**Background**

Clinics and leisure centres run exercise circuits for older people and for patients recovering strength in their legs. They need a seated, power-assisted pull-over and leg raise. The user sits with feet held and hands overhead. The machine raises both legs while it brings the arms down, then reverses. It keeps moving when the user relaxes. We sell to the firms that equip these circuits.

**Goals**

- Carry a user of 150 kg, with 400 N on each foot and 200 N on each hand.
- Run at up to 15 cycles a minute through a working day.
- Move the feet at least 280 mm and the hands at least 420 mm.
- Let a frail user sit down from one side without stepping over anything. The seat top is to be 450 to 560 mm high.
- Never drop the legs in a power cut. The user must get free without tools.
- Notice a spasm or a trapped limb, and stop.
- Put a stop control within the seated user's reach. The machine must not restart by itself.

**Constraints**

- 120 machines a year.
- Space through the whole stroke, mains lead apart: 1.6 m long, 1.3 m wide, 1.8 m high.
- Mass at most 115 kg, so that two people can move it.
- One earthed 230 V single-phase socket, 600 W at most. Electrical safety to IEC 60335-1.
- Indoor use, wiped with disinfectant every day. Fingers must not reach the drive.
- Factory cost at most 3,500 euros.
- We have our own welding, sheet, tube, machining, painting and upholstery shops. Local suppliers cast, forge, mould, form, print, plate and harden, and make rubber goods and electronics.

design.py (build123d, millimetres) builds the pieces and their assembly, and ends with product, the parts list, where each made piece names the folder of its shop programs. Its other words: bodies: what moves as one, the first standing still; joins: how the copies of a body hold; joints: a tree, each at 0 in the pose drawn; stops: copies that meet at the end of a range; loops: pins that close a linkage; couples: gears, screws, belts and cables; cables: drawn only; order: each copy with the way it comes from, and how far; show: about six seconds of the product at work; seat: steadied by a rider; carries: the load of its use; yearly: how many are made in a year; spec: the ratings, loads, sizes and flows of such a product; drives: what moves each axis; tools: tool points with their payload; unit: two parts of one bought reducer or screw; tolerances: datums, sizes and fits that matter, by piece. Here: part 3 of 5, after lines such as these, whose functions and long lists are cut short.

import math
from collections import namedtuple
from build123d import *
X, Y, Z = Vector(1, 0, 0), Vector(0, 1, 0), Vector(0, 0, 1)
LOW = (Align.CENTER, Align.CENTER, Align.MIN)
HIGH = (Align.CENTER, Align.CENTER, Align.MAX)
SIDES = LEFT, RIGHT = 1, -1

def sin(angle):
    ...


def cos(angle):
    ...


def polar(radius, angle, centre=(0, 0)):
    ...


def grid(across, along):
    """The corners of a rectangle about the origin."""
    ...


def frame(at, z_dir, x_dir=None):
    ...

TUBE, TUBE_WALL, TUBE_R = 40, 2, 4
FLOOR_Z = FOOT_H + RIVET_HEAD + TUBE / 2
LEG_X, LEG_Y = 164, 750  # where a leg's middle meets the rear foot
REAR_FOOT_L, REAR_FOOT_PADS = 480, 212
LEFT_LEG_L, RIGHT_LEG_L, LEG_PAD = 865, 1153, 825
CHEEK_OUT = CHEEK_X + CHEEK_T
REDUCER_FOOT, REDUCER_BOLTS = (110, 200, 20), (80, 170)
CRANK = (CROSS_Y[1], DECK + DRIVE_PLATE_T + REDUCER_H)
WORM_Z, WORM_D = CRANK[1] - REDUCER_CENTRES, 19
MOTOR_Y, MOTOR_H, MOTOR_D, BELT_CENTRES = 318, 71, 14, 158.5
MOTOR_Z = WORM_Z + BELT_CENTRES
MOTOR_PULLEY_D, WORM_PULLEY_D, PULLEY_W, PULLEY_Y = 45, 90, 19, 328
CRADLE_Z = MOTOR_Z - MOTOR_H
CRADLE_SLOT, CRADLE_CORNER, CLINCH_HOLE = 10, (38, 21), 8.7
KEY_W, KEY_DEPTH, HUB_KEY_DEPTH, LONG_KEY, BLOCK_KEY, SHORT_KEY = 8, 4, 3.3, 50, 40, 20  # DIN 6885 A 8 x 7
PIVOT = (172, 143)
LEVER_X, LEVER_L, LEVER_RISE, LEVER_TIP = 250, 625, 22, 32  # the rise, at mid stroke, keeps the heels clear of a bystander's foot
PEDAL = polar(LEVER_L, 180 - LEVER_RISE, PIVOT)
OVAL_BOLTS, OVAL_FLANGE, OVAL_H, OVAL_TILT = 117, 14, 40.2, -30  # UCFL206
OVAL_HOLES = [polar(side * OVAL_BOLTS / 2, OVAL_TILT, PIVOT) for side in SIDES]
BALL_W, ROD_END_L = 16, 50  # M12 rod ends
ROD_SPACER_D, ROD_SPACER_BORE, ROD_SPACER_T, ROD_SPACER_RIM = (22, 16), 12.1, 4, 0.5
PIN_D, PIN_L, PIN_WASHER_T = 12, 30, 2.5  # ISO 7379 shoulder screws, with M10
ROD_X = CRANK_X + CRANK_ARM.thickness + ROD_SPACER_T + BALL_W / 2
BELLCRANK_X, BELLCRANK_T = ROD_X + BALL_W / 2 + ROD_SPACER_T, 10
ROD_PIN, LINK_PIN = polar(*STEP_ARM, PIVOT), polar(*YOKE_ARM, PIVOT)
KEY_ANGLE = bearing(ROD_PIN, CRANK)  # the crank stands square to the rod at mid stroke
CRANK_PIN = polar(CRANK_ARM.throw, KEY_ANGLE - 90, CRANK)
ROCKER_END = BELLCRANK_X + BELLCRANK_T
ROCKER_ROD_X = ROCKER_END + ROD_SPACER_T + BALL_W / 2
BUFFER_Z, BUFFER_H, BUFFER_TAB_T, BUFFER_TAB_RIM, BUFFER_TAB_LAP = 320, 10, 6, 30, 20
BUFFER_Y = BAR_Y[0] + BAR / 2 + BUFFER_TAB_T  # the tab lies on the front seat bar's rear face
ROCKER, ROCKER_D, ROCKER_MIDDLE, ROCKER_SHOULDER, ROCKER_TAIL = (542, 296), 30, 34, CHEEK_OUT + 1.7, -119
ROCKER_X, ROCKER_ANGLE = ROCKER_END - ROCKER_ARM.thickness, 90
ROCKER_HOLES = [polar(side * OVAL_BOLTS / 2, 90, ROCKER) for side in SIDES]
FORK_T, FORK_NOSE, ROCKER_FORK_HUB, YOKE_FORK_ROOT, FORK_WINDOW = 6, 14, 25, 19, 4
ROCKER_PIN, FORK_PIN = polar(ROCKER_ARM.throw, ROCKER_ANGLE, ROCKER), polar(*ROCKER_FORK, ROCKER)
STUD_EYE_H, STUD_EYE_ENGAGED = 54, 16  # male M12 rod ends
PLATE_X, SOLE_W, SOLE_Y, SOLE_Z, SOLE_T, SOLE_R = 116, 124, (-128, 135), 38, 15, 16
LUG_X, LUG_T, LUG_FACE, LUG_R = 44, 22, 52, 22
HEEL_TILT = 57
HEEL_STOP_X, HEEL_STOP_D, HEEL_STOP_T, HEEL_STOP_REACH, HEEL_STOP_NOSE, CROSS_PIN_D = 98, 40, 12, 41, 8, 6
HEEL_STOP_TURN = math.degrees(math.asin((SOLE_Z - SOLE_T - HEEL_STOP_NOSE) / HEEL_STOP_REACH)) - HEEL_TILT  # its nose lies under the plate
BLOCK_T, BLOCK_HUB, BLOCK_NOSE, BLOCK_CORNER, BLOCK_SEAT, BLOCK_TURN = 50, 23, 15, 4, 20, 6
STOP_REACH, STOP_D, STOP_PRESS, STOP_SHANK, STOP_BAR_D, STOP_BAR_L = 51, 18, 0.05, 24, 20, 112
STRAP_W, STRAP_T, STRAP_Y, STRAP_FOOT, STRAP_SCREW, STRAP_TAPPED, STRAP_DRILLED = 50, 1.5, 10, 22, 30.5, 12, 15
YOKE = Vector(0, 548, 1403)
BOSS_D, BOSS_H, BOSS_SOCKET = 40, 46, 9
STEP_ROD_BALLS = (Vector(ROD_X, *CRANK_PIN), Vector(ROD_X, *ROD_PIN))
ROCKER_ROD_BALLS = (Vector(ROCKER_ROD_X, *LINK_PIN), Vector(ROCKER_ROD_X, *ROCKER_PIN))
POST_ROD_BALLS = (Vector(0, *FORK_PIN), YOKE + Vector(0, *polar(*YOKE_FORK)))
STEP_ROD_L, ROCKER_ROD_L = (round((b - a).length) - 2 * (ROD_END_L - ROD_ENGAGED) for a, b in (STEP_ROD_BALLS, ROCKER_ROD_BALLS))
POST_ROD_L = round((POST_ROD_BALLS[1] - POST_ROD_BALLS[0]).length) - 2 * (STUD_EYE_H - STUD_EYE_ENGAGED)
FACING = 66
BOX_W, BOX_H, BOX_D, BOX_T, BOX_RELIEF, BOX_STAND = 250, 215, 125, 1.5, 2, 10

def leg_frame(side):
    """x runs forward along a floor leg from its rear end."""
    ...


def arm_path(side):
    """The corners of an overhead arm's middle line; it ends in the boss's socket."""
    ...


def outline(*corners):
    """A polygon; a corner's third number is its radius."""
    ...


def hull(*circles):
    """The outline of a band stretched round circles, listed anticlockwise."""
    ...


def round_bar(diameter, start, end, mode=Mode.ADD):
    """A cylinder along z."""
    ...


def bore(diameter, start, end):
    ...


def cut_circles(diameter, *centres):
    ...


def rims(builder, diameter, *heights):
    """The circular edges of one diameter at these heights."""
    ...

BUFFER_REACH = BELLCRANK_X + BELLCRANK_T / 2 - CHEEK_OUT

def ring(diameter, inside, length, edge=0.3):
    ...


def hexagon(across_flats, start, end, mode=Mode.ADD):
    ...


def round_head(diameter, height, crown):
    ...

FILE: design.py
def make_button_screw(d, length):  # ISO 7380
    head, height, key = {4: (7.6, 2.2, 2.5), 5: (9.5, 2.75, 3), 8: (14, 4.4, 5), 10: (17.5, 5.5, 6)}[d]
    with BuildPart() as screw:
        round_head(head, height, 1.2 * key)
        round_bar(d, -length, 0)
        chamfer(rims(screw, d, -length), 0.6)
        hexagon(key, 0.4 * height, height, Mode.SUBTRACT)
    return screw.part


def make_pan_screw(d, length, pointed=True):  # ISO 7049, or ISO 7045 with a plain end
    head, height = {2.9: (5.5, 2.4), 3: (5.6, 2.4), 4.2: (8, 3.4)}[d]
    tip = 0.8 * d if pointed else 0
    with BuildPart() as screw:
        round_head(head, height, 0.6 * head)
        round_bar(d, tip - length, 0)
        if pointed:
            with Locations((0, 0, -length)):
                Cone(0.1 * d, d / 2, tip, align=LOW)
        with Locations((0, 0, height)):
            with PolarLocations(0, 2, angular_range=180):
                Box(0.5 * head, 0.12 * head, height, mode=Mode.SUBTRACT)
    return screw.part


def make_set_screw(d, length):  # ISO 4026
    with BuildPart() as screw:
        round_bar(d, -length, 0)
        chamfer(rims(screw, d, -length), 0.6)
        hexagon(d / 2, -0.39 * length, 0, Mode.SUBTRACT)
    return screw.part


def make_nut(d, across_flats, height, collar=0):  # ISO 4032, ISO 4035; ISO 10511 with a collar
    with BuildPart() as nut:
        hexagon(across_flats, 0, height)
        round_bar(0.85 * across_flats, 0, height + collar)
        bore(d, 0, height + collar)
    return nut.part


def make_washer(inside, outside, thickness):  # ISO 7089, ISO 7093, DIN 988
    return ring(outside, inside, thickness, edge=0)


def make_clinch_nut():
    with BuildPart() as nut:
        round_bar(11, 0, 4)
        round_bar(CLINCH_HOLE, -0.9, 0)
        bore(6, -0.9, 4)
    return nut.part


def make_wood_insert():
    """Its coarse outer thread cuts its way into the board; the screw comes from +z."""
    with BuildPart() as insert:
        round_bar(14, -15, 0)
        chamfer(rims(insert, 14, -15), 1.5)
        bore(8, -15, 0)
        hexagon(8.2, -4, 0, Mode.SUBTRACT)
    return insert.part


def make_earth_stud():
    with BuildPart() as stud:
        round_bar(4, 0, 12)
        chamfer(rims(stud, 4, 12), 0.45)
    return stud.part


def make_spring_pin(d, length):  # ISO 8752, as it sits in its hole
    wall = 0.2 * d
    with BuildPart() as pin:
        round_bar(d, -length, 0)
        chamfer(pin.edges().filter_by(GeomType.CIRCLE), wall / 2)
        bore(d - 2 * wall, -length, 0)
        Box(0.12 * d, d, length, align=(Align.CENTER, Align.MAX, Align.MAX), mode=Mode.SUBTRACT)
    return pin.part


def make_key(length):  # DIN 6885 A
    with BuildPart() as key:
        with BuildSketch():
            SlotOverall(length, KEY_W)
        extrude(amount=7)
        chamfer(key.faces().sort_by(Axis.Z)[0].edges() + key.faces().sort_by(Axis.Z)[-1].edges(), 0.3)
    return key.part


IEC_MOTOR_H = 71  # shaft height
IEC_MOTOR_A = 112  # foot holes' spacing across the shaft
IEC_MOTOR_B = 90  # foot holes' spacing along the shaft
IEC_MOTOR_C = 45  # shaft's shoulder to the first foot holes
IEC_MOTOR_K = 7  # foot holes
IEC_MOTOR_HA = 9  # foot thickness
IEC_MOTOR_D = 14  # shaft diameter
IEC_MOTOR_E = 30  # shaft length from its shoulder
IEC_MOTOR_F = 5  # key width
IEC_MOTOR_GA = 16  # shaft's underside to the key's top
IEC_MOTOR_KEY = 20  # key length
IEC_MOTOR_TAP = 5  # centre thread in the shaft's end
IEC_MOTOR_AC = 138  # housing diameter over the fins
IEC_MOTOR_LB = 213  # length behind the shaft's shoulder
IEC_MOTOR_AD = 112  # axis to the top of the terminal box
IEC_MOTOR_BOX = 94  # terminal box width and length
IEC_MOTOR_BOSS, IEC_MOTOR_TAPPED = (24, 3), 10  # the cable entry's boss, and the depth of its M16 x 1.5 thread
IEC_MOTOR_ENTRY = frame((IEC_MOTOR_BOX / 2 + IEC_MOTOR_BOSS[1], (IEC_MOTOR_AD + IEC_MOTOR_AC / 2) / 2 - 4, -0.14 * IEC_MOTOR_AC - 0.62 * IEC_MOTOR_BOX), X, Z)
IEC_MOTOR_LAID = frame((0, 0, IEC_MOTOR_H), X, Y)


def iec_motor_helper(part):
    return part.moved(IEC_MOTOR_LAID)  # drawn upright, then laid on its feet


def make_iec_motor_housing():
    front, back = -0.14 * IEC_MOTOR_AC, -IEC_MOTOR_LB + 0.4 * IEC_MOTOR_AC  # the finned part
    with BuildPart() as housing:
        with Locations((0, 0, front)):
            Cylinder(IEC_MOTOR_AC * 0.44, front - back, align=(Align.CENTER, Align.CENTER, Align.MAX))
            Cylinder(IEC_MOTOR_AC * 0.48, IEC_MOTOR_AC * 0.12, align=(Align.CENTER, Align.CENTER, Align.MAX))  # front shield
            Cylinder(IEC_MOTOR_AC * 0.46, IEC_MOTOR_AC * 0.09, align=(Align.CENTER, Align.CENTER, Align.MIN))
            Cylinder(IEC_MOTOR_AC * 0.2, -front - 1, align=(Align.CENTER, Align.CENTER, Align.MIN))  # bearing seat
        long = IEC_MOTOR_B + 3 * IEC_MOTOR_K
        with Locations((0, -IEC_MOTOR_H, -IEC_MOTOR_C - IEC_MOTOR_B / 2)):
            with Locations((IEC_MOTOR_A / 2 + 1.4 * IEC_MOTOR_K, 0, 0)):
                Box(IEC_MOTOR_A / 2 + 1.4 * IEC_MOTOR_K - 0.26 * IEC_MOTOR_AC, IEC_MOTOR_HA, long, align=(Align.MAX, Align.MIN, Align.CENTER))  # feet
            with Locations((-IEC_MOTOR_A / 2 - 1.4 * IEC_MOTOR_K, 0, 0)):
                Box(IEC_MOTOR_A / 2 + 1.4 * IEC_MOTOR_K - 0.26 * IEC_MOTOR_AC, IEC_MOTOR_HA, long, align=(Align.MIN, Align.MIN, Align.CENTER))
            with Locations((0.3 * IEC_MOTOR_AC, 0, 0), (-0.3 * IEC_MOTOR_AC, 0, 0)):
                Box(0.08 * IEC_MOTOR_AC, IEC_MOTOR_H - 0.25 * IEC_MOTOR_AC, long, align=(Align.CENTER, Align.MIN, Align.CENTER))
        with Locations(*[Location((x, -IEC_MOTOR_H, z), (90, 0, 0)) for x in (-IEC_MOTOR_A / 2, IEC_MOTOR_A / 2) for z in (-IEC_MOTOR_C, -IEC_MOTOR_C - IEC_MOTOR_B)]):
            Cylinder(IEC_MOTOR_K / 2, 3 * IEC_MOTOR_HA, mode=Mode.SUBTRACT)
        with Locations((0, IEC_MOTOR_AD - 1, front - IEC_MOTOR_BOX * 0.62)):
            Box(IEC_MOTOR_BOX, IEC_MOTOR_AD - IEC_MOTOR_AC * 0.4, IEC_MOTOR_BOX, align=(Align.CENTER, Align.MAX, Align.CENTER))  # terminal box
        with Locations((0, IEC_MOTOR_AD - 4, front - IEC_MOTOR_BOX * 0.62)):
            Box(IEC_MOTOR_BOX + 4, 8, IEC_MOTOR_BOX + 4)  # its lid
            with GridLocations(IEC_MOTOR_BOX - 10, 0.1, 2, 1):
                with Locations((0, 4, IEC_MOTOR_BOX / 2 - 5), (0, 4, 5 - IEC_MOTOR_BOX / 2)):
                    Box(6, 2, 6, mode=Mode.SUBTRACT)  # screws, sunk
        with Locations(IEC_MOTOR_ENTRY):
            Cylinder(IEC_MOTOR_BOSS[0] / 2, IEC_MOTOR_BOSS[1], align=HIGH)
            Cylinder(GLAND_D / 2, IEC_MOTOR_TAPPED, align=HIGH, mode=Mode.SUBTRACT)  # cable entry, M16 x 1.5
        Cylinder(IEC_MOTOR_D / 2 + 0.1, 3 * IEC_MOTOR_LB, mode=Mode.SUBTRACT)
        with Locations((0, 0, (front + back) / 2)):
            Cylinder(0.22 * IEC_MOTOR_AC + 0.5, (front - back) / 2 + 6, mode=Mode.SUBTRACT)  # the rotor's room
        with BuildSketch(Plane.XY.offset(front)):
            with PolarLocations(IEC_MOTOR_AC * 0.45, 36):
                Rectangle(IEC_MOTOR_AC * 0.1, IEC_MOTOR_AC * 0.018)
        extrude(amount=back - front)  # cooling fins
    return iec_motor_helper(housing.part)


def make_iec_motor_cowl():
    with BuildPart() as cowl:
        with Locations((0, 0, -IEC_MOTOR_LB)):
            Cylinder(IEC_MOTOR_AC / 2, IEC_MOTOR_AC * 0.4, align=(Align.CENTER, Align.CENTER, Align.MIN))
        fillet(cowl.edges().group_by(Axis.Z)[0], IEC_MOTOR_AC * 0.05)
        with Locations((0, 0, 3 - IEC_MOTOR_LB)):
            Cylinder(IEC_MOTOR_AC * 0.47, IEC_MOTOR_AC, align=(Align.CENTER, Align.CENTER, Align.MIN), mode=Mode.SUBTRACT)
        with BuildSketch(Plane.XY.offset(-IEC_MOTOR_LB)):
            for k in (0.36, 0.3, 0.24, 0.18, 0.12):
                Circle(IEC_MOTOR_AC * (k + 0.018))
                Circle(IEC_MOTOR_AC * (k - 0.018), mode=Mode.SUBTRACT)
            with PolarLocations(0, 3):
                Rectangle(IEC_MOTOR_AC, IEC_MOTOR_AC * 0.04, mode=Mode.SUBTRACT)  # spokes
        extrude(amount=4, mode=Mode.SUBTRACT)  # air grille
    return iec_motor_helper(cowl.part)


def make_iec_motor_shaft():
    with BuildPart() as shaft:
        with Locations((0, 0, IEC_MOTOR_E)):
            Cylinder(IEC_MOTOR_D / 2, IEC_MOTOR_E + IEC_MOTOR_LB - 0.1 * IEC_MOTOR_AC, align=(Align.CENTER, Align.CENTER, Align.MAX))
        chamfer(shaft.edges().group_by(Axis.Z)[-1], IEC_MOTOR_D * 0.05)
        with Locations((0, IEC_MOTOR_GA - IEC_MOTOR_D / 2, IEC_MOTOR_E / 2)):
            Box(IEC_MOTOR_F, IEC_MOTOR_D / 2, IEC_MOTOR_KEY, align=(Align.CENTER, Align.MAX, Align.CENTER))  # key
        with Locations((0, 0, IEC_MOTOR_E)):
            Cylinder(IEC_MOTOR_TAP / 2, 4 * IEC_MOTOR_TAP, mode=Mode.SUBTRACT)
        with Locations((0, 0, 0.13 * IEC_MOTOR_AC - IEC_MOTOR_LB / 2)):
            Cylinder(0.22 * IEC_MOTOR_AC, IEC_MOTOR_LB / 2 - 0.27 * IEC_MOTOR_AC)  # rotor
        with Locations((0, 0, -IEC_MOTOR_LB + 0.2 * IEC_MOTOR_AC)):
            Cylinder(IEC_MOTOR_AC * 0.1, IEC_MOTOR_AC * 0.16)  # fan
            with PolarLocations(IEC_MOTOR_AC * 0.22, 7):
                Box(IEC_MOTOR_AC * 0.28, 3, IEC_MOTOR_AC * 0.16)
    return iec_motor_helper(shaft.part)


UCF_W = 80  # width of the flange across its middle
UCF_HUB = 31  # height of the housing
UCF_I = 18  # height of the bearing's middle
UCF_BORE = 30  # shaft diameter
UCF_SEAT = 62  # ball seat of the insert
UCF_B = 38.1  # inner ring's length
UCF_SHORT = 15.9  # inner ring from the middle to its short end
UCF_BO = 19  # insert's outer ring width
UCF_RIM = 39.7  # inner ring's outside
UCF_GRUB = 6  # two grub screws, 120 degrees apart
UCF_KEY = 3  # hexagon key for them
UCF_END = 5  # grub screws from the long end


def make_ucf_outer_ring():
    with BuildPart() as ring:
        Sphere(UCF_SEAT / 2)
        Cylinder(UCF_SEAT, UCF_BO, mode=Mode.INTERSECT)
        Cylinder(UCF_RIM / 2 + 0.05, UCF_BO, mode=Mode.SUBTRACT)
        with Locations((0, 0, -UCF_BO / 2), (0, 0, UCF_BO / 2)):
            Cylinder(0.2 * UCF_RIM + 0.3 * UCF_SEAT, 2.4, mode=Mode.SUBTRACT)  # the seals lie a little deep
    return Pos(0, 0, UCF_I) * ring.part


def make_ucf_inner_ring():
    with BuildPart() as ring:
        Cylinder(UCF_RIM / 2, UCF_B, align=(Align.CENTER, Align.CENTER, Align.MIN))
        chamfer(ring.edges().filter_by(GeomType.CIRCLE), 0.6)
        Cylinder(UCF_BORE / 2, 3 * UCF_B, mode=Mode.SUBTRACT)
        for turn in (-100, 20):
            side = Pos(0, 0, UCF_B - UCF_END) * Rot(0, 0, turn) * Pos(UCF_RIM / 2, 0, 0) * Rot(0, 90, 0)
            with Locations(side):
                Cylinder(UCF_GRUB / 2, 1.6, mode=Mode.SUBTRACT)  # a grub screw, just under the surface
            with BuildSketch(Plane(side)):
                RegularPolygon(UCF_KEY / math.sqrt(3), 6)
            extrude(amount=-3, mode=Mode.SUBTRACT)
    return Pos(0, 0, UCF_I - UCF_SHORT) * ring.part


OVAL_A = 148  # length of the flange
OVAL_HOLE = 16  # bolt hole


def make_oval_housing():
    with BuildPart() as housing:
        ears = [(side * OVAL_BOLTS / 2, 0) for side in SIDES]
        with BuildSketch():
            for ear in ears:
                add(hull((0, 0, UCF_W / 2), (*ear, (OVAL_A - OVAL_BOLTS) / 2)))
            cut_circles(OVAL_HOLE, *ears)
        extrude(amount=OVAL_FLANGE)
        with Locations((0, 0, OVAL_FLANGE)):
            Cone(UCF_W / 2 - 2, 0.46 * UCF_W, UCF_HUB - OVAL_FLANGE, align=LOW)
        with Locations(Pos(0, 0, (OVAL_FLANGE + UCF_HUB) / 2 + 1) * Rot(0, 0, -50) * Rot(0, 90, 0)):  # the grease nipple
            Cylinder(3.5, UCF_W / 2 + 4, align=LOW)
            Cylinder(2.2, UCF_W / 2 + 8, align=LOW)
        with Locations((0, 0, UCF_I)):
            Sphere(UCF_SEAT / 2 + 0.05, mode=Mode.SUBTRACT)  # the insert swivels in this seat
        Box(UCF_SEAT + 0.1, UCF_BO + 0.6, UCF_I, align=LOW, mode=Mode.SUBTRACT)  # the insert goes in here, turned on edge
        Cylinder(0.43 * UCF_W, 0.7 * OVAL_FLANGE, mode=Mode.SUBTRACT)  # the back is hollow
    return housing.part


EYE_D = 12  # bore in the ball (H7)
EYE_TH = 12  # thread
EYE_B = 16  # ball width
EYE_C = 12  # eye width
EYE_HEAD = 30  # eye diameter
EYE_BALL = 22.23  # ball diameter
EYE_H = 50  # ball's centre to the end of the shank
EYE_TL = 22  # thread length
EYE_NECK = 17.5  # shank diameter
EYE_AF = 19  # hexagon across flats
EYE_HEX = 6.5  # hexagon length


def make_eye_body():
    with BuildPart() as body:
        with Locations(Location((0, 0, 0), (90, 0, 0))):
            Cylinder(EYE_HEAD / 2, EYE_C)
        fillet(body.edges().filter_by(GeomType.CIRCLE), EYE_C * 0.15)
        with Locations((0, 0, -EYE_H)):
            Cylinder(EYE_NECK / 2, EYE_H - EYE_BALL / 4 - EYE_HEAD / 4, align=(Align.CENTER, Align.CENTER, Align.MIN))
        with BuildSketch(Plane.XY.offset(-EYE_H)):
            RegularPolygon(EYE_AF / 2, 6, major_radius=False)
        extrude(amount=EYE_HEX)
        with Locations((0, 0, -EYE_H)):
            Cylinder(EYE_TH / 2, EYE_TL, align=(Align.CENTER, Align.CENTER, Align.MIN), mode=Mode.SUBTRACT)  # tapped
        with Locations(Location((0, EYE_C / 2, 0), (90, 0, 0)), Location((0, -EYE_C / 2, 0), (90, 0, 0))):
            Cylinder(EYE_BALL * 0.35 + EYE_HEAD * 0.15, EYE_C * 0.1, mode=Mode.SUBTRACT)  # the race lies a little below the eye's faces
        Sphere(EYE_BALL / 2 + 0.03, mode=Mode.SUBTRACT)
    return body.part


def make_eye_ball():
    with BuildPart() as ball:
        Sphere(EYE_BALL / 2)
        Box(EYE_BALL, EYE_B, EYE_BALL, mode=Mode.INTERSECT)
        with Locations(Location((0, 0, 0), (90, 0, 0))):
            Cylinder(EYE_D / 2, EYE_B, mode=Mode.SUBTRACT)
    return ball.part


STUD_EYE_HEAD = 32  # eye diameter; the ball is the female rod end's
STUD_EYE_TL = 33  # thread length
STUD_EYE_PITCH = 1.75  # thread pitch


def make_stud_eye_body():
    neck, tip = -(EYE_BALL + STUD_EYE_HEAD) / 4, -STUD_EYE_H
    with BuildPart() as body:
        Cylinder(STUD_EYE_HEAD / 2, EYE_C, rotation=(90, 0, 0))
        fillet(body.edges().filter_by(GeomType.CIRCLE), EYE_C * 0.15)
        stud = outline((0, neck), (EYE_TH * 0.58, neck), (EYE_TH * 0.56, -STUD_EYE_HEAD / 2 - STUD_EYE_PITCH), (EYE_TH / 2, tip + STUD_EYE_TL),
                       (EYE_TH / 2, tip + STUD_EYE_PITCH), (EYE_TH / 2 - STUD_EYE_PITCH * 0.7, tip), (0, tip))
        revolve(Plane.XZ * stud, Axis.Z)
        with Locations(*[(0, side * EYE_C / 2, 0) for side in SIDES]):
            Cylinder(EYE_BALL * 0.35 + STUD_EYE_HEAD * 0.15, EYE_C * 0.1, rotation=(90, 0, 0), mode=Mode.SUBTRACT)  # the race lies a little below the eye's faces
        Sphere(EYE_BALL / 2 + 0.03, mode=Mode.SUBTRACT)
    return body.part


ESTOP_D = 22  # threaded body in the hole
ESTOP_COLLAR = 29.5  # collar diameter
ESTOP_COLLAR_H = 11  # collar height
ESTOP_HEAD = 40  # mushroom head diameter
ESTOP_HEAD_H = 19  # head height
ESTOP_RISE = 39  # head's top above the panel, without a key
ESTOP_TRAVEL = 5  # travel to the latch
ESTOP_KEY_D = 0  # lock barrel in the head, 0 for twist release
ESTOP_PANEL = 2  # panel thickness that it is drawn for
ESTOP_MAX_PANEL = 5  # thickest panel
ESTOP_NUT = 29  # fixing ring diameter
ESTOP_NUT_H = 6  # fixing ring height
ESTOP_DEEP = 47  # depth behind the panel's front, without solder tabs
ESTOP_BLOCK_W = 10  # width of one contact block
ESTOP_BLOCK_L = 38  # length of the contact blocks
ESTOP_BLOCKS = 2  # contact blocks side by side
ESTOP_SCREW = 5.5  # head of a terminal screw, turned from behind (0: solder tabs)
ESTOP_TERM_W = 0  # solder tab's width (0: screw terminals)
ESTOP_TERM_T = 0  # solder tab's thickness
ESTOP_TERM_L = 0  # solder tab's length


def make_estop_body():
    with BuildPart() as body:
        Cylinder(ESTOP_COLLAR / 2, ESTOP_COLLAR_H, align=(Align.CENTER, Align.CENTER, Align.MIN))
        fillet(body.edges().group_by(Axis.Z)[-1], 1.2)
        Cylinder(ESTOP_D / 2, ESTOP_MAX_PANEL + ESTOP_NUT_H + 2, rotation=(180, 0, 0), align=(Align.CENTER, Align.CENTER, Align.MIN))
        with Locations((0, 0, ESTOP_COLLAR_H)):
            Cylinder(0.41 * ESTOP_D + 0.15, 2 * ESTOP_TRAVEL + 2, mode=Mode.SUBTRACT)  # the head's stem slides here
    return body.part


def make_estop_head():
    with BuildPart() as head:
        with Locations((0, 0, ESTOP_RISE - ESTOP_HEAD_H / 2)):
            Cylinder(ESTOP_HEAD / 2, ESTOP_HEAD_H)
        fillet(head.edges().group_by(Axis.Z)[-1], 0.5 * ESTOP_HEAD_H)
        fillet(head.edges().group_by(Axis.Z)[0], 1.5)
        with Locations((0, 0, ESTOP_COLLAR_H - 0.8)):
            Cylinder(0.41 * ESTOP_D, ESTOP_RISE - ESTOP_COLLAR_H - 2, align=(Align.CENTER, Align.CENTER, Align.MIN))
        if ESTOP_KEY_D:
            with Locations((0, 0, ESTOP_RISE - 1)):
                Cylinder(ESTOP_KEY_D / 2, 5, align=(Align.CENTER, Align.CENTER, Align.MIN))
            with Locations((0, 0, ESTOP_RISE + 4)):
                Box(2, 0.55 * ESTOP_KEY_D, 6, mode=Mode.SUBTRACT)  # keyway
        else:
            with BuildSketch(Plane.XY.offset(ESTOP_RISE)):  # arrows that show the way to turn
                for a in (0, 120, 240):
                    SlotArc(CenterArc((0, 0), 0.19 * ESTOP_HEAD, a, 60), 0.035 * ESTOP_HEAD)
                    with Locations(Location((0.19 * ESTOP_HEAD * math.cos(math.radians(a)), 0.19 * ESTOP_HEAD * math.sin(math.radians(a)), 0), (0, 0, a + 30))):
                        RegularPolygon(0.07 * ESTOP_HEAD, 3)
            extrude(amount=-0.7, mode=Mode.SUBTRACT)
    return head.part


def make_estop_nut():
    with BuildPart() as nut:
        with Locations((0, 0, -ESTOP_PANEL - ESTOP_NUT_H / 2)):
            Cylinder(ESTOP_NUT / 2, ESTOP_NUT_H)
            with PolarLocations(ESTOP_NUT / 2, 12):
                Cylinder(0.05 * ESTOP_NUT, ESTOP_NUT_H, mode=Mode.SUBTRACT)
            Cylinder(ESTOP_D / 2, ESTOP_NUT_H, mode=Mode.SUBTRACT)
    return nut.part

def make_estop_contacts():
    top = -ESTOP_MAX_PANEL - ESTOP_NUT_H - 2
    with BuildPart() as contacts:
        with Locations((0, 0, top - 3)):
            Box(ESTOP_COLLAR, ESTOP_COLLAR, 6)  # coupling on the body's end
        fillet(contacts.edges().filter_by(Axis.Z), 2)
        with Locations((0, 0, (top - 6 - ESTOP_DEEP) / 2)):
            with GridLocations(ESTOP_BLOCK_W, 0, ESTOP_BLOCKS, 1):
                Box(ESTOP_BLOCK_W - 0.3, ESTOP_BLOCK_L, ESTOP_DEEP + top - 6)
        if ESTOP_SCREW:
            with GridLocations(ESTOP_BLOCK_W, ESTOP_BLOCK_L, ESTOP_BLOCKS, 2):
                with Locations((0, 0, 8 - ESTOP_DEEP)):
                    Box(4.5, 12, 4.5, mode=Mode.SUBTRACT)  # the wire goes in at the block's end
            with GridLocations(ESTOP_BLOCK_W, ESTOP_BLOCK_L - 10, ESTOP_BLOCKS, 2):
                with Locations((0, 0, -ESTOP_DEEP)):
                    Cylinder(ESTOP_SCREW / 2 + 0.5, 6, mode=Mode.SUBTRACT)
                with Locations((0, 0, 2.2 - ESTOP_DEEP)):
                    Cylinder(ESTOP_SCREW / 2, 2.4)  # terminal screw, sunk
                with Locations((0, 0, 1 - ESTOP_DEEP)):
                    Box(ESTOP_SCREW, 1, 1.6, mode=Mode.SUBTRACT)
        else:
            with Locations((0, 0, -ESTOP_DEEP - ESTOP_TERM_L / 2)):
                with GridLocations(ESTOP_BLOCK_W, ESTOP_BLOCK_L - 1.6 * ESTOP_TERM_W, ESTOP_BLOCKS, 2):
                    Box(ESTOP_TERM_W, ESTOP_TERM_T, ESTOP_TERM_L)
    return contacts.part


START_BARREL = 16  # barrel thread, major diameter
START_HEAD = 18  # head diameter
START_HEAD_H = 2  # head height
START_BUTTON = 12  # button diameter
START_RAISE = 0.3  # how far the button stands above the head
START_TRAVEL = 2.5  # button travel
START_THREAD_L = 15  # threaded length behind the panel's front
START_DEPTH = 26  # depth behind the panel's front, without the tabs
START_TABS = [[-4.0, 0], [0, 0], [4.0, 0]]  # tabs' places, x and y
START_TAB_L = 7  # tab length
START_NUT = 18  # nut across flats
START_PANEL = 2  # panel thickness for which the nut is drawn


def make_start_body():
    with BuildPart() as body:
        with Locations((0, 0, START_HEAD_H / 2)):
            Cylinder(START_HEAD / 2, START_HEAD_H)
        chamfer(body.edges().sort_by(Axis.Z)[-1], 0.8)
        with Locations((0, 0, -START_THREAD_L / 2)):
            Cylinder(START_BARREL / 2, START_THREAD_L)
        with Locations((0, 0, -START_DEPTH / 2)):
            Cylinder(START_BARREL / 2 - 1, START_DEPTH)  # plastic switch block
        with Locations(*[(x, y, -START_DEPTH - START_TAB_L / 2) for x, y in START_TABS]):
            Box(0.5, 2.8, START_TAB_L)
        with Locations(*[Location((x, y, -START_DEPTH - START_TAB_L + 2), (0, 90, 0)) for x, y in START_TABS]):
            Cylinder(0.6, 1, mode=Mode.SUBTRACT)
        with Locations((0, 0, START_HEAD_H - 2.6 - START_TRAVEL)):
            Cylinder(START_BUTTON / 2 + 0.1, 9, align=(Align.CENTER, Align.CENTER, Align.MIN), mode=Mode.SUBTRACT)
    return body.part


def make_start_button():
    with BuildPart() as button:
        with Locations((0, 0, START_HEAD_H - 2.5)):
            Cylinder(START_BUTTON / 2, 2.5 + START_RAISE, align=(Align.CENTER, Align.CENTER, Align.MIN))
        fillet(button.edges().sort_by(Axis.Z)[-1], 0.25)
    return button.part


def make_start_nut():
    with BuildPart() as nut:
        with BuildSketch(Plane.XY.offset(-START_PANEL)):
            RegularPolygon(START_NUT / 2, 6, major_radius=False)
            Circle(START_BARREL / 2 + 0.04, mode=Mode.SUBTRACT)
        extrude(amount=-3)
    return nut.part


MAINS_W = 31  # overall width
MAINS_H = 51.5  # overall height
MAINS_CORE = 31  # width of the flange without its screw lugs
MAINS_T = 3  # flange thickness
MAINS_CUT_W = 27.5  # cut-out width
MAINS_CUT_H = 47.5  # cut-out height
MAINS_CUT_R = 2  # largest corner radius of the cut-out
MAINS_SCREWS = []  # screws from the middle, along x; none if it snaps in
MAINS_SCREW = 3.4  # screw hole, countersunk for M3
MAINS_CLIPS = [-1, 1]  # sides with a snap, -1 and 1; none if it is screwed
MAINS_PANEL = 1.5  # panel thickness (snap-in: exact, screwed: the most)
MAINS_INLET_Y = -13.5  # middle of the inlet from the middle of the cut-out
MAINS_FUSE_Y = [0.3]  # middle of the fuse drawer; none without a fuse
MAINS_SWITCH_Y = 14  # middle of the switch
MAINS_TILT = 9  # the rocker's tilt to either side
MAINS_BEHIND = 24  # depth of the body behind the panel's outside
MAINS_TAB = 4.8  # tab width, 0.8 thick
MAINS_TAB_L = 8  # tab length


def make_mains_inlet():
    floor = MAINS_T - 16.5  # the pins stand on it
    with BuildPart() as inlet:
        with BuildSketch():
            RectangleRounded(MAINS_CORE, MAINS_H, 2)
            for x in MAINS_SCREWS:
                with Locations((x, 0)):
                    Circle(MAINS_W / 2 - abs(x))
            make_hull()
        extrude(amount=MAINS_T)
        with BuildSketch():
            RectangleRounded(MAINS_CUT_W - 0.4, MAINS_CUT_H - 0.4, MAINS_CUT_R + 0.3)
        extrude(amount=-MAINS_BEHIND)
        with BuildSketch(Plane.XY.offset(MAINS_T)):
            with Locations((0, MAINS_INLET_Y)):
                Polygon((-12.3, -8.3), (12.3, -8.3), (12.3, 3.3), (7.3, 8.3), (-7.3, 8.3), (-12.3, 3.3), align=None)
        extrude(amount=-16.5, mode=Mode.SUBTRACT)
        with Locations((-7, MAINS_INLET_Y - 2, floor - 0.5), (7, MAINS_INLET_Y - 2, floor - 0.5), (0, MAINS_INLET_Y + 2, floor - 0.5)):
            Box(2, 4, 15.5, align=(Align.CENTER, Align.CENTER, Align.MIN))
        with Locations((-7, MAINS_INLET_Y - 2, -MAINS_BEHIND), (7, MAINS_INLET_Y - 2, -MAINS_BEHIND), (0, MAINS_INLET_Y + 2, -MAINS_BEHIND), *[(x, MAINS_SWITCH_Y + y, -MAINS_BEHIND) for x in (-4, 4) for y in (-3.5, 3.5)]):
            Box(0.8, MAINS_TAB, 2 * MAINS_TAB_L)
        with Locations((0, MAINS_SWITCH_Y, MAINS_T)):
            Box(19.2, 13, 18, mode=Mode.SUBTRACT)  # the rocker's well
        for x in MAINS_SCREWS:
            with Locations((x, 0, MAINS_T)):
                CounterSinkHole(MAINS_SCREW / 2, 3.2)
        for side in MAINS_CLIPS:  # snaps that spring out behind the panel
            with BuildSketch(Plane.XZ):
                Polygon((side * (MAINS_CUT_W / 2 - 0.5), -MAINS_PANEL - 0.1), (side * (MAINS_CUT_W / 2 + 1), -MAINS_PANEL - 0.1), (side * (MAINS_CUT_W / 2 - 0.5), -MAINS_PANEL - 7), align=None)
            extrude(amount=4, both=True)
        for y in MAINS_FUSE_Y:
            with BuildSketch(Plane.XY.offset(MAINS_T)):
                with Locations((0, y)):
                    Rectangle(24, 8)
                    Rectangle(23, 7, mode=Mode.SUBTRACT)
                with Locations((0, y - 3)):
                    Rectangle(7, 2)  # notch to pull the drawer out
            extrude(amount=-1.5, mode=Mode.SUBTRACT)
    return inlet.part


def make_mains_rocker():
    with BuildPart() as rocker:
        with BuildSketch(Plane.XZ):
            Polygon((-8.8, 3.2), (0, 1.8), (8.8, 3.2), (8.2, -3), (-8.2, -3), align=None)
        extrude(amount=6.3, both=True)
    return rocker.part.moved(Location((0, MAINS_SWITCH_Y, MAINS_T - 1), (0, -MAINS_TILT, 0)))


PAD_D = 50  # diameter at the product
PAD_D2 = 42.0  # diameter at the floor
PAD_H = 20  # height of the foot, without the stud
PAD_STUD = 8  # stud thread: M
PAD_L = 23  # stud length
PAD_PLATE = 2  # plate thickness


def make_pad_stud():
    with BuildPart() as stud:
        with Locations((0, 0, PAD_L / 2)):
            Cylinder(PAD_STUD / 2, PAD_L)
        chamfer(stud.edges().group_by(Axis.Z)[-1], PAD_STUD * 0.1)
        with Locations((0, 0, -PAD_PLATE / 2)):
            Cylinder(PAD_D / 2 - 1, PAD_PLATE)
    return stud.part


def make_pad_foot():
    with BuildPart() as foot:
        with Locations((0, 0, -PAD_H / 2)):
            Cone(PAD_D2 / 2, PAD_D / 2, PAD_H)
        fillet(foot.edges().group_by(Axis.Z)[0], 0.06 * PAD_D)
        with Locations((0, 0, -PAD_PLATE / 2)):
            Cylinder(PAD_D / 2 - 1, PAD_PLATE, mode=Mode.SUBTRACT)  # rubber reaches round the plate's edge
    return foot.part


BUMPER_D = 40  # diameter
BUMPER_STUD = 8  # stud thread: M
BUMPER_L = 23  # stud length
BUMPER_PLATE = 2  # plate thickness


def make_bumper_stud():
    with BuildPart() as stud:
        with Locations((0, 0, BUMPER_L / 2)):
            Cylinder(BUMPER_STUD / 2, BUMPER_L)
        chamfer(stud.edges().group_by(Axis.Z)[-1], BUMPER_STUD * 0.1)
        with Locations((0, 0, -BUMPER_PLATE / 2)):
            Cylinder(BUMPER_D / 2 - 1, BUMPER_PLATE)
    return stud.part


def make_bumper_foot():
    with BuildPart() as foot:
        Cylinder(BUMPER_D / 2, BUFFER_H, align=HIGH)
        fillet(foot.edges().group_by(Axis.Z)[0], 0.06 * BUMPER_D)
        with Locations((0, 0, -BUMPER_PLATE / 2)):
            Cylinder(BUMPER_D / 2 - 1, BUMPER_PLATE, mode=Mode.SUBTRACT)  # the pad reaches round the plate's edge
    return foot.part


LEVELLER_M = 8  # thread diameter, M
LEVELLER_PITCH = 1.25  # thread pitch
LEVELLER_STUD = 25  # length of thread above the base
LEVELLER_D = 25  # base diameter
LEVELLER_H = 12  # height from the floor to the base's top
LEVELLER_RIM = 4  # height of the base's rim
LEVELLER_AF = 14  # hexagon on the base, across flats
LEVELLER_HEX = 6  # height of that hexagon


def make_leveller_stud():
    with BuildPart() as stud:
        with Locations((0, 0, 3 - LEVELLER_H)):  # moulded into the base to 3 mm above the floor
            Cylinder(LEVELLER_M / 2, LEVELLER_STUD + LEVELLER_H - 3, align=(Align.CENTER, Align.CENTER, Align.MIN))
        chamfer(stud.edges().sort_by(Axis.Z)[-1], LEVELLER_PITCH * 0.6)
    return stud.part


def make_leveller_base():
    with BuildPart() as base:
        with Locations((0, 0, -LEVELLER_H)):
            Cylinder(LEVELLER_D / 2, LEVELLER_RIM, align=(Align.CENTER, Align.CENTER, Align.MIN))
            fillet(base.edges().sort_by(Axis.Z)[-1], LEVELLER_RIM * 0.4)
            chamfer(base.edges().sort_by(Axis.Z)[0], 0.6)
            with Locations((0, 0, LEVELLER_RIM)):
                Cone(LEVELLER_D * 0.36, LEVELLER_AF * 0.58, 2, align=(Align.CENTER, Align.CENTER, Align.MIN))
        with BuildSketch():
            RegularPolygon(LEVELLER_AF / 2, 6, major_radius=False)
        extrude(amount=-LEVELLER_HEX)
        with Locations((0, 0, 3 - LEVELLER_H)):
            Cylinder(LEVELLER_M / 2, LEVELLER_H, align=(Align.CENTER, Align.CENTER, Align.MIN), mode=Mode.SUBTRACT)
    return base.part


RIVET_NUT_D = 8  # thread
RIVET_NUT_BODY = 10.9  # body diameter
RIVET_NUT_HEAD = 16  # head diameter
RIVET_NUT_HT = 1.5  # head thickness
RIVET_NUT_L = 18  # whole length before setting
RIVET_NUT_TL = 8  # threaded length, at the far end
RIVET_NUT_NECK = 9  # bore of the thin-walled neck


def make_rivet_nut_nut():
    with BuildPart() as nut:
        Cylinder(RIVET_NUT_HEAD / 2, RIVET_NUT_HT, align=(Align.CENTER, Align.CENTER, Align.MIN))
        Cylinder(RIVET_NUT_BODY / 2, RIVET_NUT_L - RIVET_NUT_HT, align=(Align.CENTER, Align.CENTER, Align.MAX))
        chamfer(nut.faces().sort_by(Axis.Z)[0].edges(), 0.4)
        with Locations((0, 0, (RIVET_NUT_HT - RIVET_NUT_L) / 2 - 0.3)):
            with PolarLocations(RIVET_NUT_BODY / 2, 24):  # straight knurl
                Box(0.3, 0.06 * RIVET_NUT_BODY, RIVET_NUT_L - RIVET_NUT_HT - 0.6, mode=Mode.SUBTRACT)
        Cylinder(RIVET_NUT_D / 2, 3 * RIVET_NUT_L, mode=Mode.SUBTRACT)
        with Locations((0, 0, RIVET_NUT_HT - RIVET_NUT_L + RIVET_NUT_TL)):  # the neck that folds
            Cylinder(RIVET_NUT_NECK / 2, RIVET_NUT_L, align=(Align.CENTER, Align.CENTER, Align.MIN), mode=Mode.SUBTRACT)
    return nut.part


def make_flanged_bush(inside, outside, length, flange, thickness):
    """z = 0 is the flange's underside."""
    with BuildPart() as bush:
        round_bar(outside, thickness - length, 0)
        round_bar(flange, 0, thickness)
        bore(inside, -length, thickness)
        chamfer(rims(bush, outside, thickness - length) + rims(bush, inside, thickness), 0.3 * thickness)
    return bush.part


CIRCLIP_HOLE = 2  # plier holes
CIRCLIP_WIDE = 4  # width of a lug, along the ring
CIRCLIP_GAP = 4.2  # gap between the lugs, fitted


def make_circlip(groove, thickness, lug, width):  # DIN 471
    inner = groove / 2  # it sits on the groove's floor
    across = CIRCLIP_GAP / 2 + CIRCLIP_WIDE / 2  # from the middle to a plier hole
    with BuildPart() as ring:
        with BuildSketch() as flat:
            with Locations((0, 0.2 * width)):
                Circle(inner + 0.8 * width)  # off centre: the ring thins towards its lugs
            with Locations((-across, -0.6 * inner), (across, -0.6 * inner)):
                Rectangle(CIRCLIP_WIDE, inner + lug, align=(Align.CENTER, Align.MAX))
            Circle(inner + lug, mode=Mode.INTERSECT)
            Circle(inner, mode=Mode.SUBTRACT)
            Rectangle(CIRCLIP_GAP, inner + 2 * lug, align=(Align.CENTER, Align.MAX), mode=Mode.SUBTRACT)
            fillet(flat.vertices(), 0.15 * width)
            down = math.sqrt((inner + lug - CIRCLIP_HOLE) ** 2 - across**2)
            with Locations((-across, -down), (across, -down)):
                Circle(CIRCLIP_HOLE / 2, mode=Mode.SUBTRACT)  # for the pliers
        extrude(amount=thickness)
    return ring.part


SQUARE_END_A = 40  # tube outside, longer side or diameter
SQUARE_END_B = 40  # tube outside, shorter side or diameter
SQUARE_END_ROUND = 0  # 1 for a round tube, 0 for a square or flat one
SQUARE_END_R = 4  # corner radius of the tube, outside
SQUARE_END_WALL = 2  # wall of the tube in which the plug is drawn; set it to the tube's own wall
SQUARE_END_CAP = 0  # 1 for a cap over the tube, 0 for a plug inside
SQUARE_END_HEAD = 5  # thickness of the end that shows
SQUARE_END_DEEP = 13  # depth in the tube, or length over it
SQUARE_END_SKIN = 1.6  # wall thickness of the plug's sleeve or of the cap


def square_end_helper(inset, z, height):
    """A slice of the tube's outline, set in by inset."""
    with BuildPart() as slice:
        with BuildSketch(Plane.XY.offset(z)):
            if SQUARE_END_ROUND:
                Circle(SQUARE_END_A / 2 - inset)
            else:
                RectangleRounded(SQUARE_END_A - 2 * inset, SQUARE_END_B - 2 * inset, max(SQUARE_END_R - inset, 0.5))
        extrude(amount=height)
    return slice.part


def make_square_end_plug():
    with BuildPart() as plug:
        if SQUARE_END_CAP:  # a soft sleeve, closed at the end
            add(square_end_helper(-SQUARE_END_SKIN, -SQUARE_END_DEEP, SQUARE_END_DEEP + SQUARE_END_HEAD))
            fillet(plug.faces().sort_by(Axis.Z)[-1].edges(), SQUARE_END_SKIN * 0.8)
            add(square_end_helper(0, -SQUARE_END_DEEP, SQUARE_END_DEEP), mode=Mode.SUBTRACT)
        else:
            add(square_end_helper(0, 0, SQUARE_END_HEAD))
            fillet(plug.faces().sort_by(Axis.Z)[-1].edges(), SQUARE_END_HEAD * 0.4)
            sleeve = SQUARE_END_WALL + 1.2  # the ribs fill the room between sleeve and tube
            add(square_end_helper(sleeve, -SQUARE_END_DEEP, SQUARE_END_DEEP))
            for k in range(4):
                add(square_end_helper(SQUARE_END_WALL, -SQUARE_END_DEEP * (k + 1) / 4.6, 0.9))
            add(square_end_helper(sleeve + SQUARE_END_SKIN, -SQUARE_END_DEEP, SQUARE_END_DEEP), mode=Mode.SUBTRACT)
    return plug.part


RUBBER_HOLE = 25  # hole in the panel
RUBBER_T = 2  # panel thickness
RUBBER_BORE = 19  # bore, for the cable
RUBBER_OD = 31  # flange diameter
RUBBER_F = 2  # flange thickness, each side
RUBBER_H = 6  # height over all
RUBBER_SKIN = 0  # skin that closes the bore at the outer face, 0 if open


def make_rubber_grommet():
    with BuildPart() as grommet:
        with Locations((0, 0, RUBBER_F / 2), (0, 0, -RUBBER_T - RUBBER_F / 2)):
            Cylinder(RUBBER_OD / 2, RUBBER_F)
        fillet(grommet.edges(), 0.4 * RUBBER_F)
        with Locations((0, 0, -RUBBER_T / 2)):
            Cylinder(RUBBER_HOLE / 2, RUBBER_T)  # the groove that the panel sits in
        with Locations((0, 0, RUBBER_F - RUBBER_SKIN)):
            Cylinder(RUBBER_BORE / 2, RUBBER_H - RUBBER_SKIN, align=(Align.CENTER, Align.CENTER, Align.MAX), mode=Mode.SUBTRACT)
        rims = grommet.edges().filter_by(GeomType.CIRCLE).filter_by(lambda e: abs(e.radius - RUBBER_BORE / 2) < 0.01).sort_by(Axis.Z)
        fillet(rims[:1] if RUBBER_SKIN else rims, 0.2 * RUBBER_F)
    return grommet.part


GLAND_D = 16  # entry thread, major diameter
GLAND_TL = 8  # length of the entry thread, from the hexagon
GLAND_RING = 1  # sealing ring under the hexagon, squeezed
GLAND_S = 19  # spanner size of body and dome nut
GLAND_H = 23  # height above the panel, tightened
GLAND_HEX = 5.5  # top of the body's hexagon above the panel
GLAND_NECK = 16.1  # neck inside the dome nut
GLAND_SEAL = 13.2  # outside of the seal
GLAND_CMAX = 10  # thickest cable
GLAND_NS = 22  # spanner size of the locknut
GLAND_NT = 5  # thickness of the locknut
GLAND_PANEL = 2  # panel between sealing ring and locknut, as drawn


def gland_helper(s, z, h):
    with BuildPart() as hexagon:
        with Locations((0, 0, z)):
            Cylinder(0.578 * s, h, align=(Align.CENTER, Align.CENTER, Align.MIN))
        chamfer(hexagon.faces().sort_by(Axis.Z)[-1].edges(), 0.05 * s)
        with BuildSketch(Plane.XY.offset(z)):
            RegularPolygon(s / 2, 6, major_radius=False)
        extrude(amount=h, mode=Mode.INTERSECT)
    return hexagon.part


def make_gland_body():
    r, top, end = GLAND_D / 2, 0.66 * GLAND_H, GLAND_RING - GLAND_TL
    with BuildPart() as body:
        add(gland_helper(GLAND_S, GLAND_RING, GLAND_HEX - GLAND_RING))
        with BuildSketch(Plane.XZ):  # entry thread below, neck for the dome nut above
            Polygon((0, end), (r - 0.7, end), (r, end + 0.7), (r, GLAND_RING + 0.5), (GLAND_NECK / 2, GLAND_RING + 0.5), (GLAND_NECK / 2, top), (0, top), align=None)
        revolve(axis=Axis.Z)
        with BuildSketch(Plane.XZ):  # cable bore, and the pocket of the seal
            Polygon((0, -GLAND_TL - 1), (GLAND_CMAX / 2 + 0.4, -GLAND_TL - 1), (GLAND_CMAX / 2 + 0.4, GLAND_HEX), (GLAND_SEAL / 2, GLAND_HEX), (GLAND_SEAL / 2, top + 1), (0, top + 1), align=None)
        revolve(axis=Axis.Z, mode=Mode.SUBTRACT)
    return body.part


def make_gland_seal():
    with BuildPart() as seal:
        with BuildSketch(Plane.XZ):
            Polygon((GLAND_CMAX / 2, GLAND_HEX), (GLAND_SEAL / 2 - 0.05, GLAND_HEX), (GLAND_SEAL / 2 - 0.05, 0.7 * GLAND_H), (GLAND_CMAX / 2 + 0.6, 0.93 * GLAND_H), (GLAND_CMAX / 2, 0.93 * GLAND_H), align=None)
        revolve(axis=Axis.Z)
        with BuildSketch():  # the sealing ring under the hexagon
            Circle(GLAND_S / 2)
            Circle(GLAND_D / 2 + 0.1, mode=Mode.SUBTRACT)
        extrude(amount=GLAND_RING)
    return seal.part


def make_gland_dome_nut():
    low, mouth = GLAND_HEX + 1, GLAND_CMAX / 2 + 0.7
    with BuildPart() as nut:
        add(gland_helper(GLAND_S, low, 0.64 * GLAND_H - low))
        with BuildSketch(Plane.XZ):  # the rounded dome
            with BuildLine():
                Polyline((0, low), (0.48 * GLAND_S, low), (0.48 * GLAND_S, 0.7 * GLAND_H))
                RadiusArc((0.48 * GLAND_S, 0.7 * GLAND_H), (mouth + 0.5, GLAND_H), -0.42 * GLAND_S)
                Polyline((mouth + 0.5, GLAND_H), (0, GLAND_H), (0, low))
            make_face()
        revolve(axis=Axis.Z)
        with BuildSketch(Plane.XZ):  # thread, then the cone that squeezes the seal
            Polygon((0, low - 1), (GLAND_NECK / 2 + 0.05, low - 1), (GLAND_NECK / 2 + 0.05, 0.67 * GLAND_H), (GLAND_SEAL / 2, 0.7 * GLAND_H + 0.1), (mouth, 0.93 * GLAND_H), (mouth, GLAND_H + 1), (0, GLAND_H + 1), align=None)
        revolve(axis=Axis.Z, mode=Mode.SUBTRACT)
    return nut.part


def make_gland_locknut():
    with BuildPart() as nut:
        add(gland_helper(GLAND_NS, GLAND_PANEL, GLAND_NT), rotation=(180, 0, 0))
        Cylinder(GLAND_D / 2 + 0.05, 4 * GLAND_H, mode=Mode.SUBTRACT)
    return nut.part


PSU_L = 78  # length
PSU_W = 51  # width
PSU_H = 28  # height
PSU_HOLES = [[-27.5, 0], [27.5, 0]]  # threaded holes in the base, x and y
PSU_THREAD = 3  # their thread
PSU_SCREW_IN = 2  # how deep a screw may enter the base
PSU_ENDS = 5  # screw terminals
PSU_PITCH = 7.62  # terminals, centre to centre
PSU_STEP = 14  # length of the terminals' end
PSU_VENTS = [6, 4]  # ventilation holes along and across
PSU_VENT_X = -7.0  # middle of the ventilation holes
PSU_FAN = []  # fan diameter; none if it cools by itself


def make_psu_supply():
    edge = PSU_L / 2 - PSU_STEP  # the cover ends here, the terminals begin
    side = -PSU_W / 2 + 3 + PSU_ENDS * PSU_PITCH / 2  # middle of the terminals
    low = Align.CENTER, Align.CENTER, Align.MIN
    with BuildPart() as supply:
        with Locations((-PSU_STEP / 2, 0, 0)):
            Box(PSU_L - PSU_STEP, PSU_W, PSU_H, align=low)
        Box(PSU_L, PSU_W, 1.5, align=low)
        with Locations((edge + PSU_STEP / 2 - 1, side, 0)):
            Box(PSU_STEP - 2, PSU_ENDS * PSU_PITCH + 1.5, PSU_H - 13, align=low)
        with Locations(*[(edge + PSU_STEP / 2 - 1, side + (k - PSU_ENDS / 2) * PSU_PITCH, 0) for k in range(PSU_ENDS + 1)]):
            Box(PSU_STEP - 2, 1.5, PSU_H - 5, align=low)
        with Locations(*[(edge + PSU_STEP / 2, side + (k + 0.5 - PSU_ENDS / 2) * PSU_PITCH, PSU_H - 13) for k in range(PSU_ENDS)]):
            Cylinder(PSU_PITCH * 0.35, 2.5, align=low)  # terminal screws
        with Locations(*[(edge + PSU_STEP / 2, side + (k + 0.5 - PSU_ENDS / 2) * PSU_PITCH, PSU_H - 10.5) for k in range(PSU_ENDS)]):
            Box(PSU_PITCH * 0.6, 1, 1.6, mode=Mode.SUBTRACT)
        with Locations(Location((edge, PSU_W / 2 - 5, PSU_H / 2), (0, 90, 0))):
            Cylinder(2.5, 4, align=low)  # trims the output voltage
        with Locations((PSU_VENT_X, 0, PSU_H)):
            with GridLocations(8, 8, *PSU_VENTS):
                Cylinder(2.5, 2, mode=Mode.SUBTRACT)
        for fan in PSU_FAN:
            with BuildSketch(Plane.XY.offset(PSU_H)):
                with Locations((-PSU_L / 2 + fan / 2 + 8, 0)):
                    for r in (1, 0.78, 0.56):
                        Circle(r * fan / 2)
                        Circle(r * fan / 2 - 4, mode=Mode.SUBTRACT)
                    Rectangle(fan, 3, mode=Mode.SUBTRACT)
                    Rectangle(3, fan, mode=Mode.SUBTRACT)
            extrude(amount=-1, mode=Mode.SUBTRACT)
        with Locations(*[(x, y, 0) for x, y in PSU_HOLES]):
            Cylinder(PSU_THREAD / 2, PSU_SCREW_IN, align=low, mode=Mode.SUBTRACT)
    return supply.part


def make_psu_terminal_cover():
    edge = PSU_L / 2 - PSU_STEP
    with BuildPart() as cover:
        with Locations((edge + 0.3, -PSU_W / 2 + 3 + PSU_ENDS * PSU_PITCH / 2, PSU_H - 0.5)):
            Box(PSU_STEP - 0.3, PSU_ENDS * PSU_PITCH + 1.5, 1.2, align=(Align.MIN, Align.CENTER, Align.MAX))
        with Locations((PSU_L / 2, -PSU_W / 2 + 3 + PSU_ENDS * PSU_PITCH / 2, PSU_H - 0.5)):
            Box(1.2, PSU_ENDS * PSU_PITCH + 1.5, 7, align=(Align.MAX, Align.CENTER, Align.MAX))
    return cover.part


DISTANCE_D = 10  # outer diameter
DISTANCE_BORE = 5.3  # plain bore, or the thread's major diameter
DISTANCE_L = BOX_STAND  # length
DISTANCE_EDGE = 0.2  # edge break outside
DISTANCE_LEAD = 0.15  # chamfer of the bore


def make_distance_sleeve():
    with BuildPart() as sleeve:
        Cylinder(DISTANCE_D / 2, DISTANCE_L, align=(Align.CENTER, Align.CENTER, Align.MIN))
        chamfer(sleeve.edges().filter_by(GeomType.CIRCLE), DISTANCE_EDGE)
        Cylinder(DISTANCE_BORE / 2, DISTANCE_L, align=(Align.CENTER, Align.CENTER, Align.MIN), mode=Mode.SUBTRACT)
        chamfer(sleeve.edges().filter_by(GeomType.CIRCLE).sort_by(SortBy.RADIUS)[:2], DISTANCE_LEAD)
    return sleeve.part


CEE_D = 39.5  # largest diameter
CEE_NOSE = 36.8  # diameter of the part that enters the socket
CEE_DEEP = 17.5  # how far it enters the socket's recess
CEE_PIN = 4.8  # pin diameter
CEE_PIN_L = 19  # pin length
CEE_APART = 19  # pins, centre to centre
CEE_EARTH_Y = 10  # hole for a French socket's earth pin, from the middle
CEE_SLOT = 9  # width of the two channels for the socket's earth clips
CEE_FLOOR = 15.2  # floor of those channels, from the middle; CEE 7/17 has them deep enough to take a French earth pin too
CEE_STRIPS = 2  # earth contact strips
CEE_BODY = 38  # length of the body behind its face
CEE_GRIP = [22, 15]  # width and thickness at the cord's end
CEE_SLEEVE = 24  # length of the bend relief
CEE_RINGS = 5  # ribs of the bend relief
CEE_SCREW = 0  # recess of the screw in the face, 0 if moulded
CEE_CORD = 6.8  # cord diameter (rewireable: the hole for it)
CEE_SHOWN = 60  # length of cord drawn; make it longer to lay the cord


def make_cee_plug():
    top = CEE_BODY + CEE_SLEEVE
    with BuildPart() as plug:
        with BuildSketch():
            Circle(CEE_NOSE / 2)
            with Locations((-CEE_NOSE / 2, 0), (CEE_NOSE / 2, 0)):
                Rectangle(5, 5.4, mode=Mode.SUBTRACT)  # grooves for the socket's guide ribs
            with Locations((0, CEE_FLOOR + 10), (0, -CEE_FLOOR - 10)):
                Rectangle(CEE_SLOT, 20, mode=Mode.SUBTRACT)  # channels for its earth clips
        extrude(amount=CEE_DEEP)
        with Locations((0, CEE_EARTH_Y, 8)):
            Cylinder(2.6, 16, mode=Mode.SUBTRACT)  # takes a French socket's earth pin
        with Locations((0, 0, CEE_DEEP + 2)):
            Cylinder(CEE_D / 2, 4)
        with BuildSketch(Plane.XY.offset(CEE_DEEP + 4)):
            Circle(CEE_D / 2)
        with BuildSketch(Plane.XY.offset(CEE_BODY)):
            RectangleRounded(*CEE_GRIP, 6)
        loft()
        with Locations((0, 0, CEE_BODY + CEE_SLEEVE / 2)):
            Cylinder(CEE_CORD / 2 + 1, CEE_SLEEVE)
        for k in range(CEE_RINGS):
            with Locations((0, 0, CEE_BODY + (k + 0.5) * CEE_SLEEVE / CEE_RINGS)):
                Cylinder(CEE_CORD / 2 + 3 - 0.3 * k, 0.6 * CEE_SLEEVE / CEE_RINGS)
        with Locations((0, 0, top - 6)):
            Cylinder(CEE_CORD / 2, 12, mode=Mode.SUBTRACT)
        if CEE_SHOWN:
            with Locations((0, 0, top - 12)):
                Cylinder(CEE_CORD / 2, CEE_SHOWN + 12, align=(Align.CENTER, Align.CENTER, Align.MIN))
        if CEE_SCREW:
            with Locations((0, 0, 1.5)):
                Cylinder(CEE_SCREW / 2, 3, mode=Mode.SUBTRACT)
            with Locations((0, 0, 2.2)):
                Cylinder(CEE_SCREW / 2 - 0.5, 2)
            with Locations((0, 0, 1.5)):
                Box(CEE_SCREW - 1, 1, 0.8, mode=Mode.SUBTRACT)
    return plug.part


def make_cee_contacts():
    with BuildPart() as contacts:
        with Locations((-CEE_APART / 2, 0, -CEE_PIN_L / 2), (CEE_APART / 2, 0, -CEE_PIN_L / 2)):
            Cylinder(CEE_PIN / 2, CEE_PIN_L)
        fillet(contacts.edges().group_by(Axis.Z)[0], CEE_PIN * 0.35)
        for side in (-1, 1)[:CEE_STRIPS]:  # earth strips, in the channels
            with Locations((0, side * (CEE_FLOOR + 0.4), CEE_DEEP / 2 + 0.5)):
                Box(5, 0.8, CEE_DEEP - 1)
    return contacts.part


P_CLIP_D = 8  # diameter of the cable or bundle that it holds
P_CLIP_W = 10  # width of the band
P_CLIP_T = 1.2  # thickness of the band
P_CLIP_BEND = 1  # inner radius of the upper leg's bend
P_CLIP_HOLE = 4.4  # screw hole
P_CLIP_HX = 12.0  # from the cable's axis to the screw
P_CLIP_END = 17.0  # from the cable's axis to the legs' end


def make_p_clip_band():
    r, b = P_CLIP_D / 2 + P_CLIP_T / 2, P_CLIP_BEND + P_CLIP_T / 2  # to the middle of the band: the loop, the upper leg's bend
    zl, zu = r + P_CLIP_T / 2, 1.5 * P_CLIP_T + 0.2
    fall = math.asin((zl - zu - b) / (r + b))
    xb = (r + b) * math.cos(fall)
    deg = math.degrees(fall)
    with BuildPart() as band:
        with BuildLine(Plane.XZ) as path:
            Line((P_CLIP_END, P_CLIP_T / 2), (0, P_CLIP_T / 2))
            CenterArc((0, zl), r, -90, -270 - deg)
            CenterArc((xb, zu + b), b, 180 - deg, 90 + deg)
            Line((xb, zu), (P_CLIP_END, zu))
        with BuildSketch(Plane(origin=(P_CLIP_END, 0, P_CLIP_T / 2), x_dir=(0, 1, 0), z_dir=(-1, 0, 0))):
            Rectangle(P_CLIP_W, P_CLIP_T)
        sweep(path=path.line)
        with Locations((P_CLIP_HX, 0)):
            Cylinder(P_CLIP_HOLE / 2, 10, mode=Mode.SUBTRACT)
        fillet(band.edges().filter_by(Axis.Z).group_by(Axis.X)[-1], 0.4 * P_CLIP_W)  # the legs' rounded ends
    return band.part


# ---------------------------------------------------------------- places


def side_view(side, x, thickness):
    """For a plate that is drawn in the side view and stands at x from the middle."""
    return Plane.YZ.offset(x if side == LEFT else -x - thickness).location


def across(side, x, centre, angle=0):
    """z points outward, through a point of the side view."""
    return frame((side * x, *centre), side * X, (0, cos(angle), sin(angle)))


def rod_places(balls, length):
    """A rod's own place, and its two eyes; of a turnbuckle the second is the left-hand one."""
    first, second = balls
    along = (second - first).normalized()
    return frame((first + second) / 2 - along * length / 2, along, X.cross(along)), frame(first, -along, X.cross(-along)), frame(second, along, X.cross(along))


def clamp_seat(arm):
    """Where the clamp screw's head bears."""
    return frame((arm.hub, arm.screw_at, arm.thickness / 2), X)


def boss_place(side):
    *_, corner, end = arm_path(side)
    back = (corner - end).normalized()
    return frame(YOKE + end - back * (BOSS_D / 2 - BOSS_SOCKET), X.cross(back), back)


FLIP = Rot(180, 0, 0)
LEG = {side: leg_frame(side) for side in SIDES}
REAR_FOOT = Pos(0, LEG_Y + TUBE / 2, FLOOR_Z)
PADS = [REAR_FOOT * Pos(side * REAR_FOOT_PADS, 0, -TUBE / 2) for side in SIDES] + [LEG[side] * Pos(LEG_PAD, 0, -TUBE / 2) for side in SIDES]
POLE = LEG[RIGHT] * Pos(RIGHT_LEG_L, 0, -FLOOR_Z)
CONSOLE = Pos(POLE.position) * Rot(0, 0, FACING)
BUFFER = frame((CHEEK_OUT + BUFFER_REACH, BUFFER_Y, BUFFER_Z), -Y, X)
SENSOR = across(RIGHT, CHEEK_OUT, CRANK)
MOTOR = frame((0, MOTOR_Y, CRADLE_Z), Z, Y)
MOTOR_ENTRY = MOTOR * IEC_MOTOR_LAID * IEC_MOTOR_ENTRY
WORM = frame((0, PULLEY_Y, WORM_Z), Y, Z)
MOTOR_PULLEY = frame((0, PULLEY_Y + PULLEY_W, MOTOR_Z), -Y, Z)
REDUCER_FEET = [(x, CRANK[0] + y) for x, y in grid(*REDUCER_BOLTS)]
SHAFT = across(LEFT, 0, CRANK, KEY_ANGLE)
HUB = across(LEFT, 0, PIVOT, 180 - LEVER_RISE)
BEARINGS = [across(side, CHEEK_OUT, at, tilt) for at, tilt in ((PIVOT, OVAL_TILT), (ROCKER, 90)) for side in SIDES]
BEARING_BOLTS = [across(side, CHEEK_OUT + OVAL_FLANGE, at) for holes in (OVAL_HOLES, ROCKER_HOLES) for side in SIDES for at in holes]
AXLE = across(LEFT, 0, PEDAL, BLOCK_TURN)
SOLE = {side: Pos(side * PLATE_X, *PEDAL) * Rot(-HEEL_TILT, 0, 0) for side in SIDES}
STOPS = [across(side, BLOCK_T / 2, polar(-STOP_REACH, BLOCK_TURN, PEDAL)) for side in SIDES]
HEEL_STOPS = [across(LEFT, side * HEEL_STOP_X, PEDAL, HEEL_STOP_TURN) for side in SIDES]
PEDAL_BUSHES = [across(side, PLATE_X + edge * LUG_FACE, PEDAL) * turn for side in SIDES for edge, turn in ((-1, FLIP), (1, Location()))]
STRAP_SCREWS = [SOLE[side] * frame((edge * (SOLE_W / 2 + STRAP_T), STRAP_Y, STRAP_SCREW), edge * X) for side in SIDES for edge in SIDES]
ROCKER_SHAFT = across(LEFT, 0, ROCKER, ROCKER_ANGLE + 90)
RODS = [rod_places(STEP_ROD_BALLS, STEP_ROD_L), rod_places(ROCKER_ROD_BALLS, ROCKER_ROD_L)]
POST_ROD, *POST_ROD_EYES = rod_places(POST_ROD_BALLS, POST_ROD_L)
PIN_BALLS = [across(LEFT, ROD_X, CRANK_PIN), across(LEFT, ROCKER_ROD_X, ROCKER_PIN)]  # on pins in tapped holes
PIN_HEADS = [place * Pos(0, 0, BALL_W / 2 + washer) for place, washer in zip(PIN_BALLS, (0, PIN_WASHER_T))]
BOLT_ENDS = [across(LEFT, ROD_X - BALL_W / 2, ROD_PIN), across(LEFT, BELLCRANK_X, LINK_PIN)]  # where the shoulders of the bellcrank's bolts end
BELLCRANK_SPACERS = [across(LEFT, BELLCRANK_X, ROD_PIN) * FLIP, across(LEFT, ROCKER_END, LINK_PIN), BOLT_ENDS[0] * Pos(0, 0, -ROD_SPACER_T), BOLT_ENDS[1] * FLIP]
FORK_FACES = {side: [across(side, BALL_W / 2 + FORK_T, (ball.Y, ball.Z)) for ball in POST_ROD_BALLS] for side in SIDES}
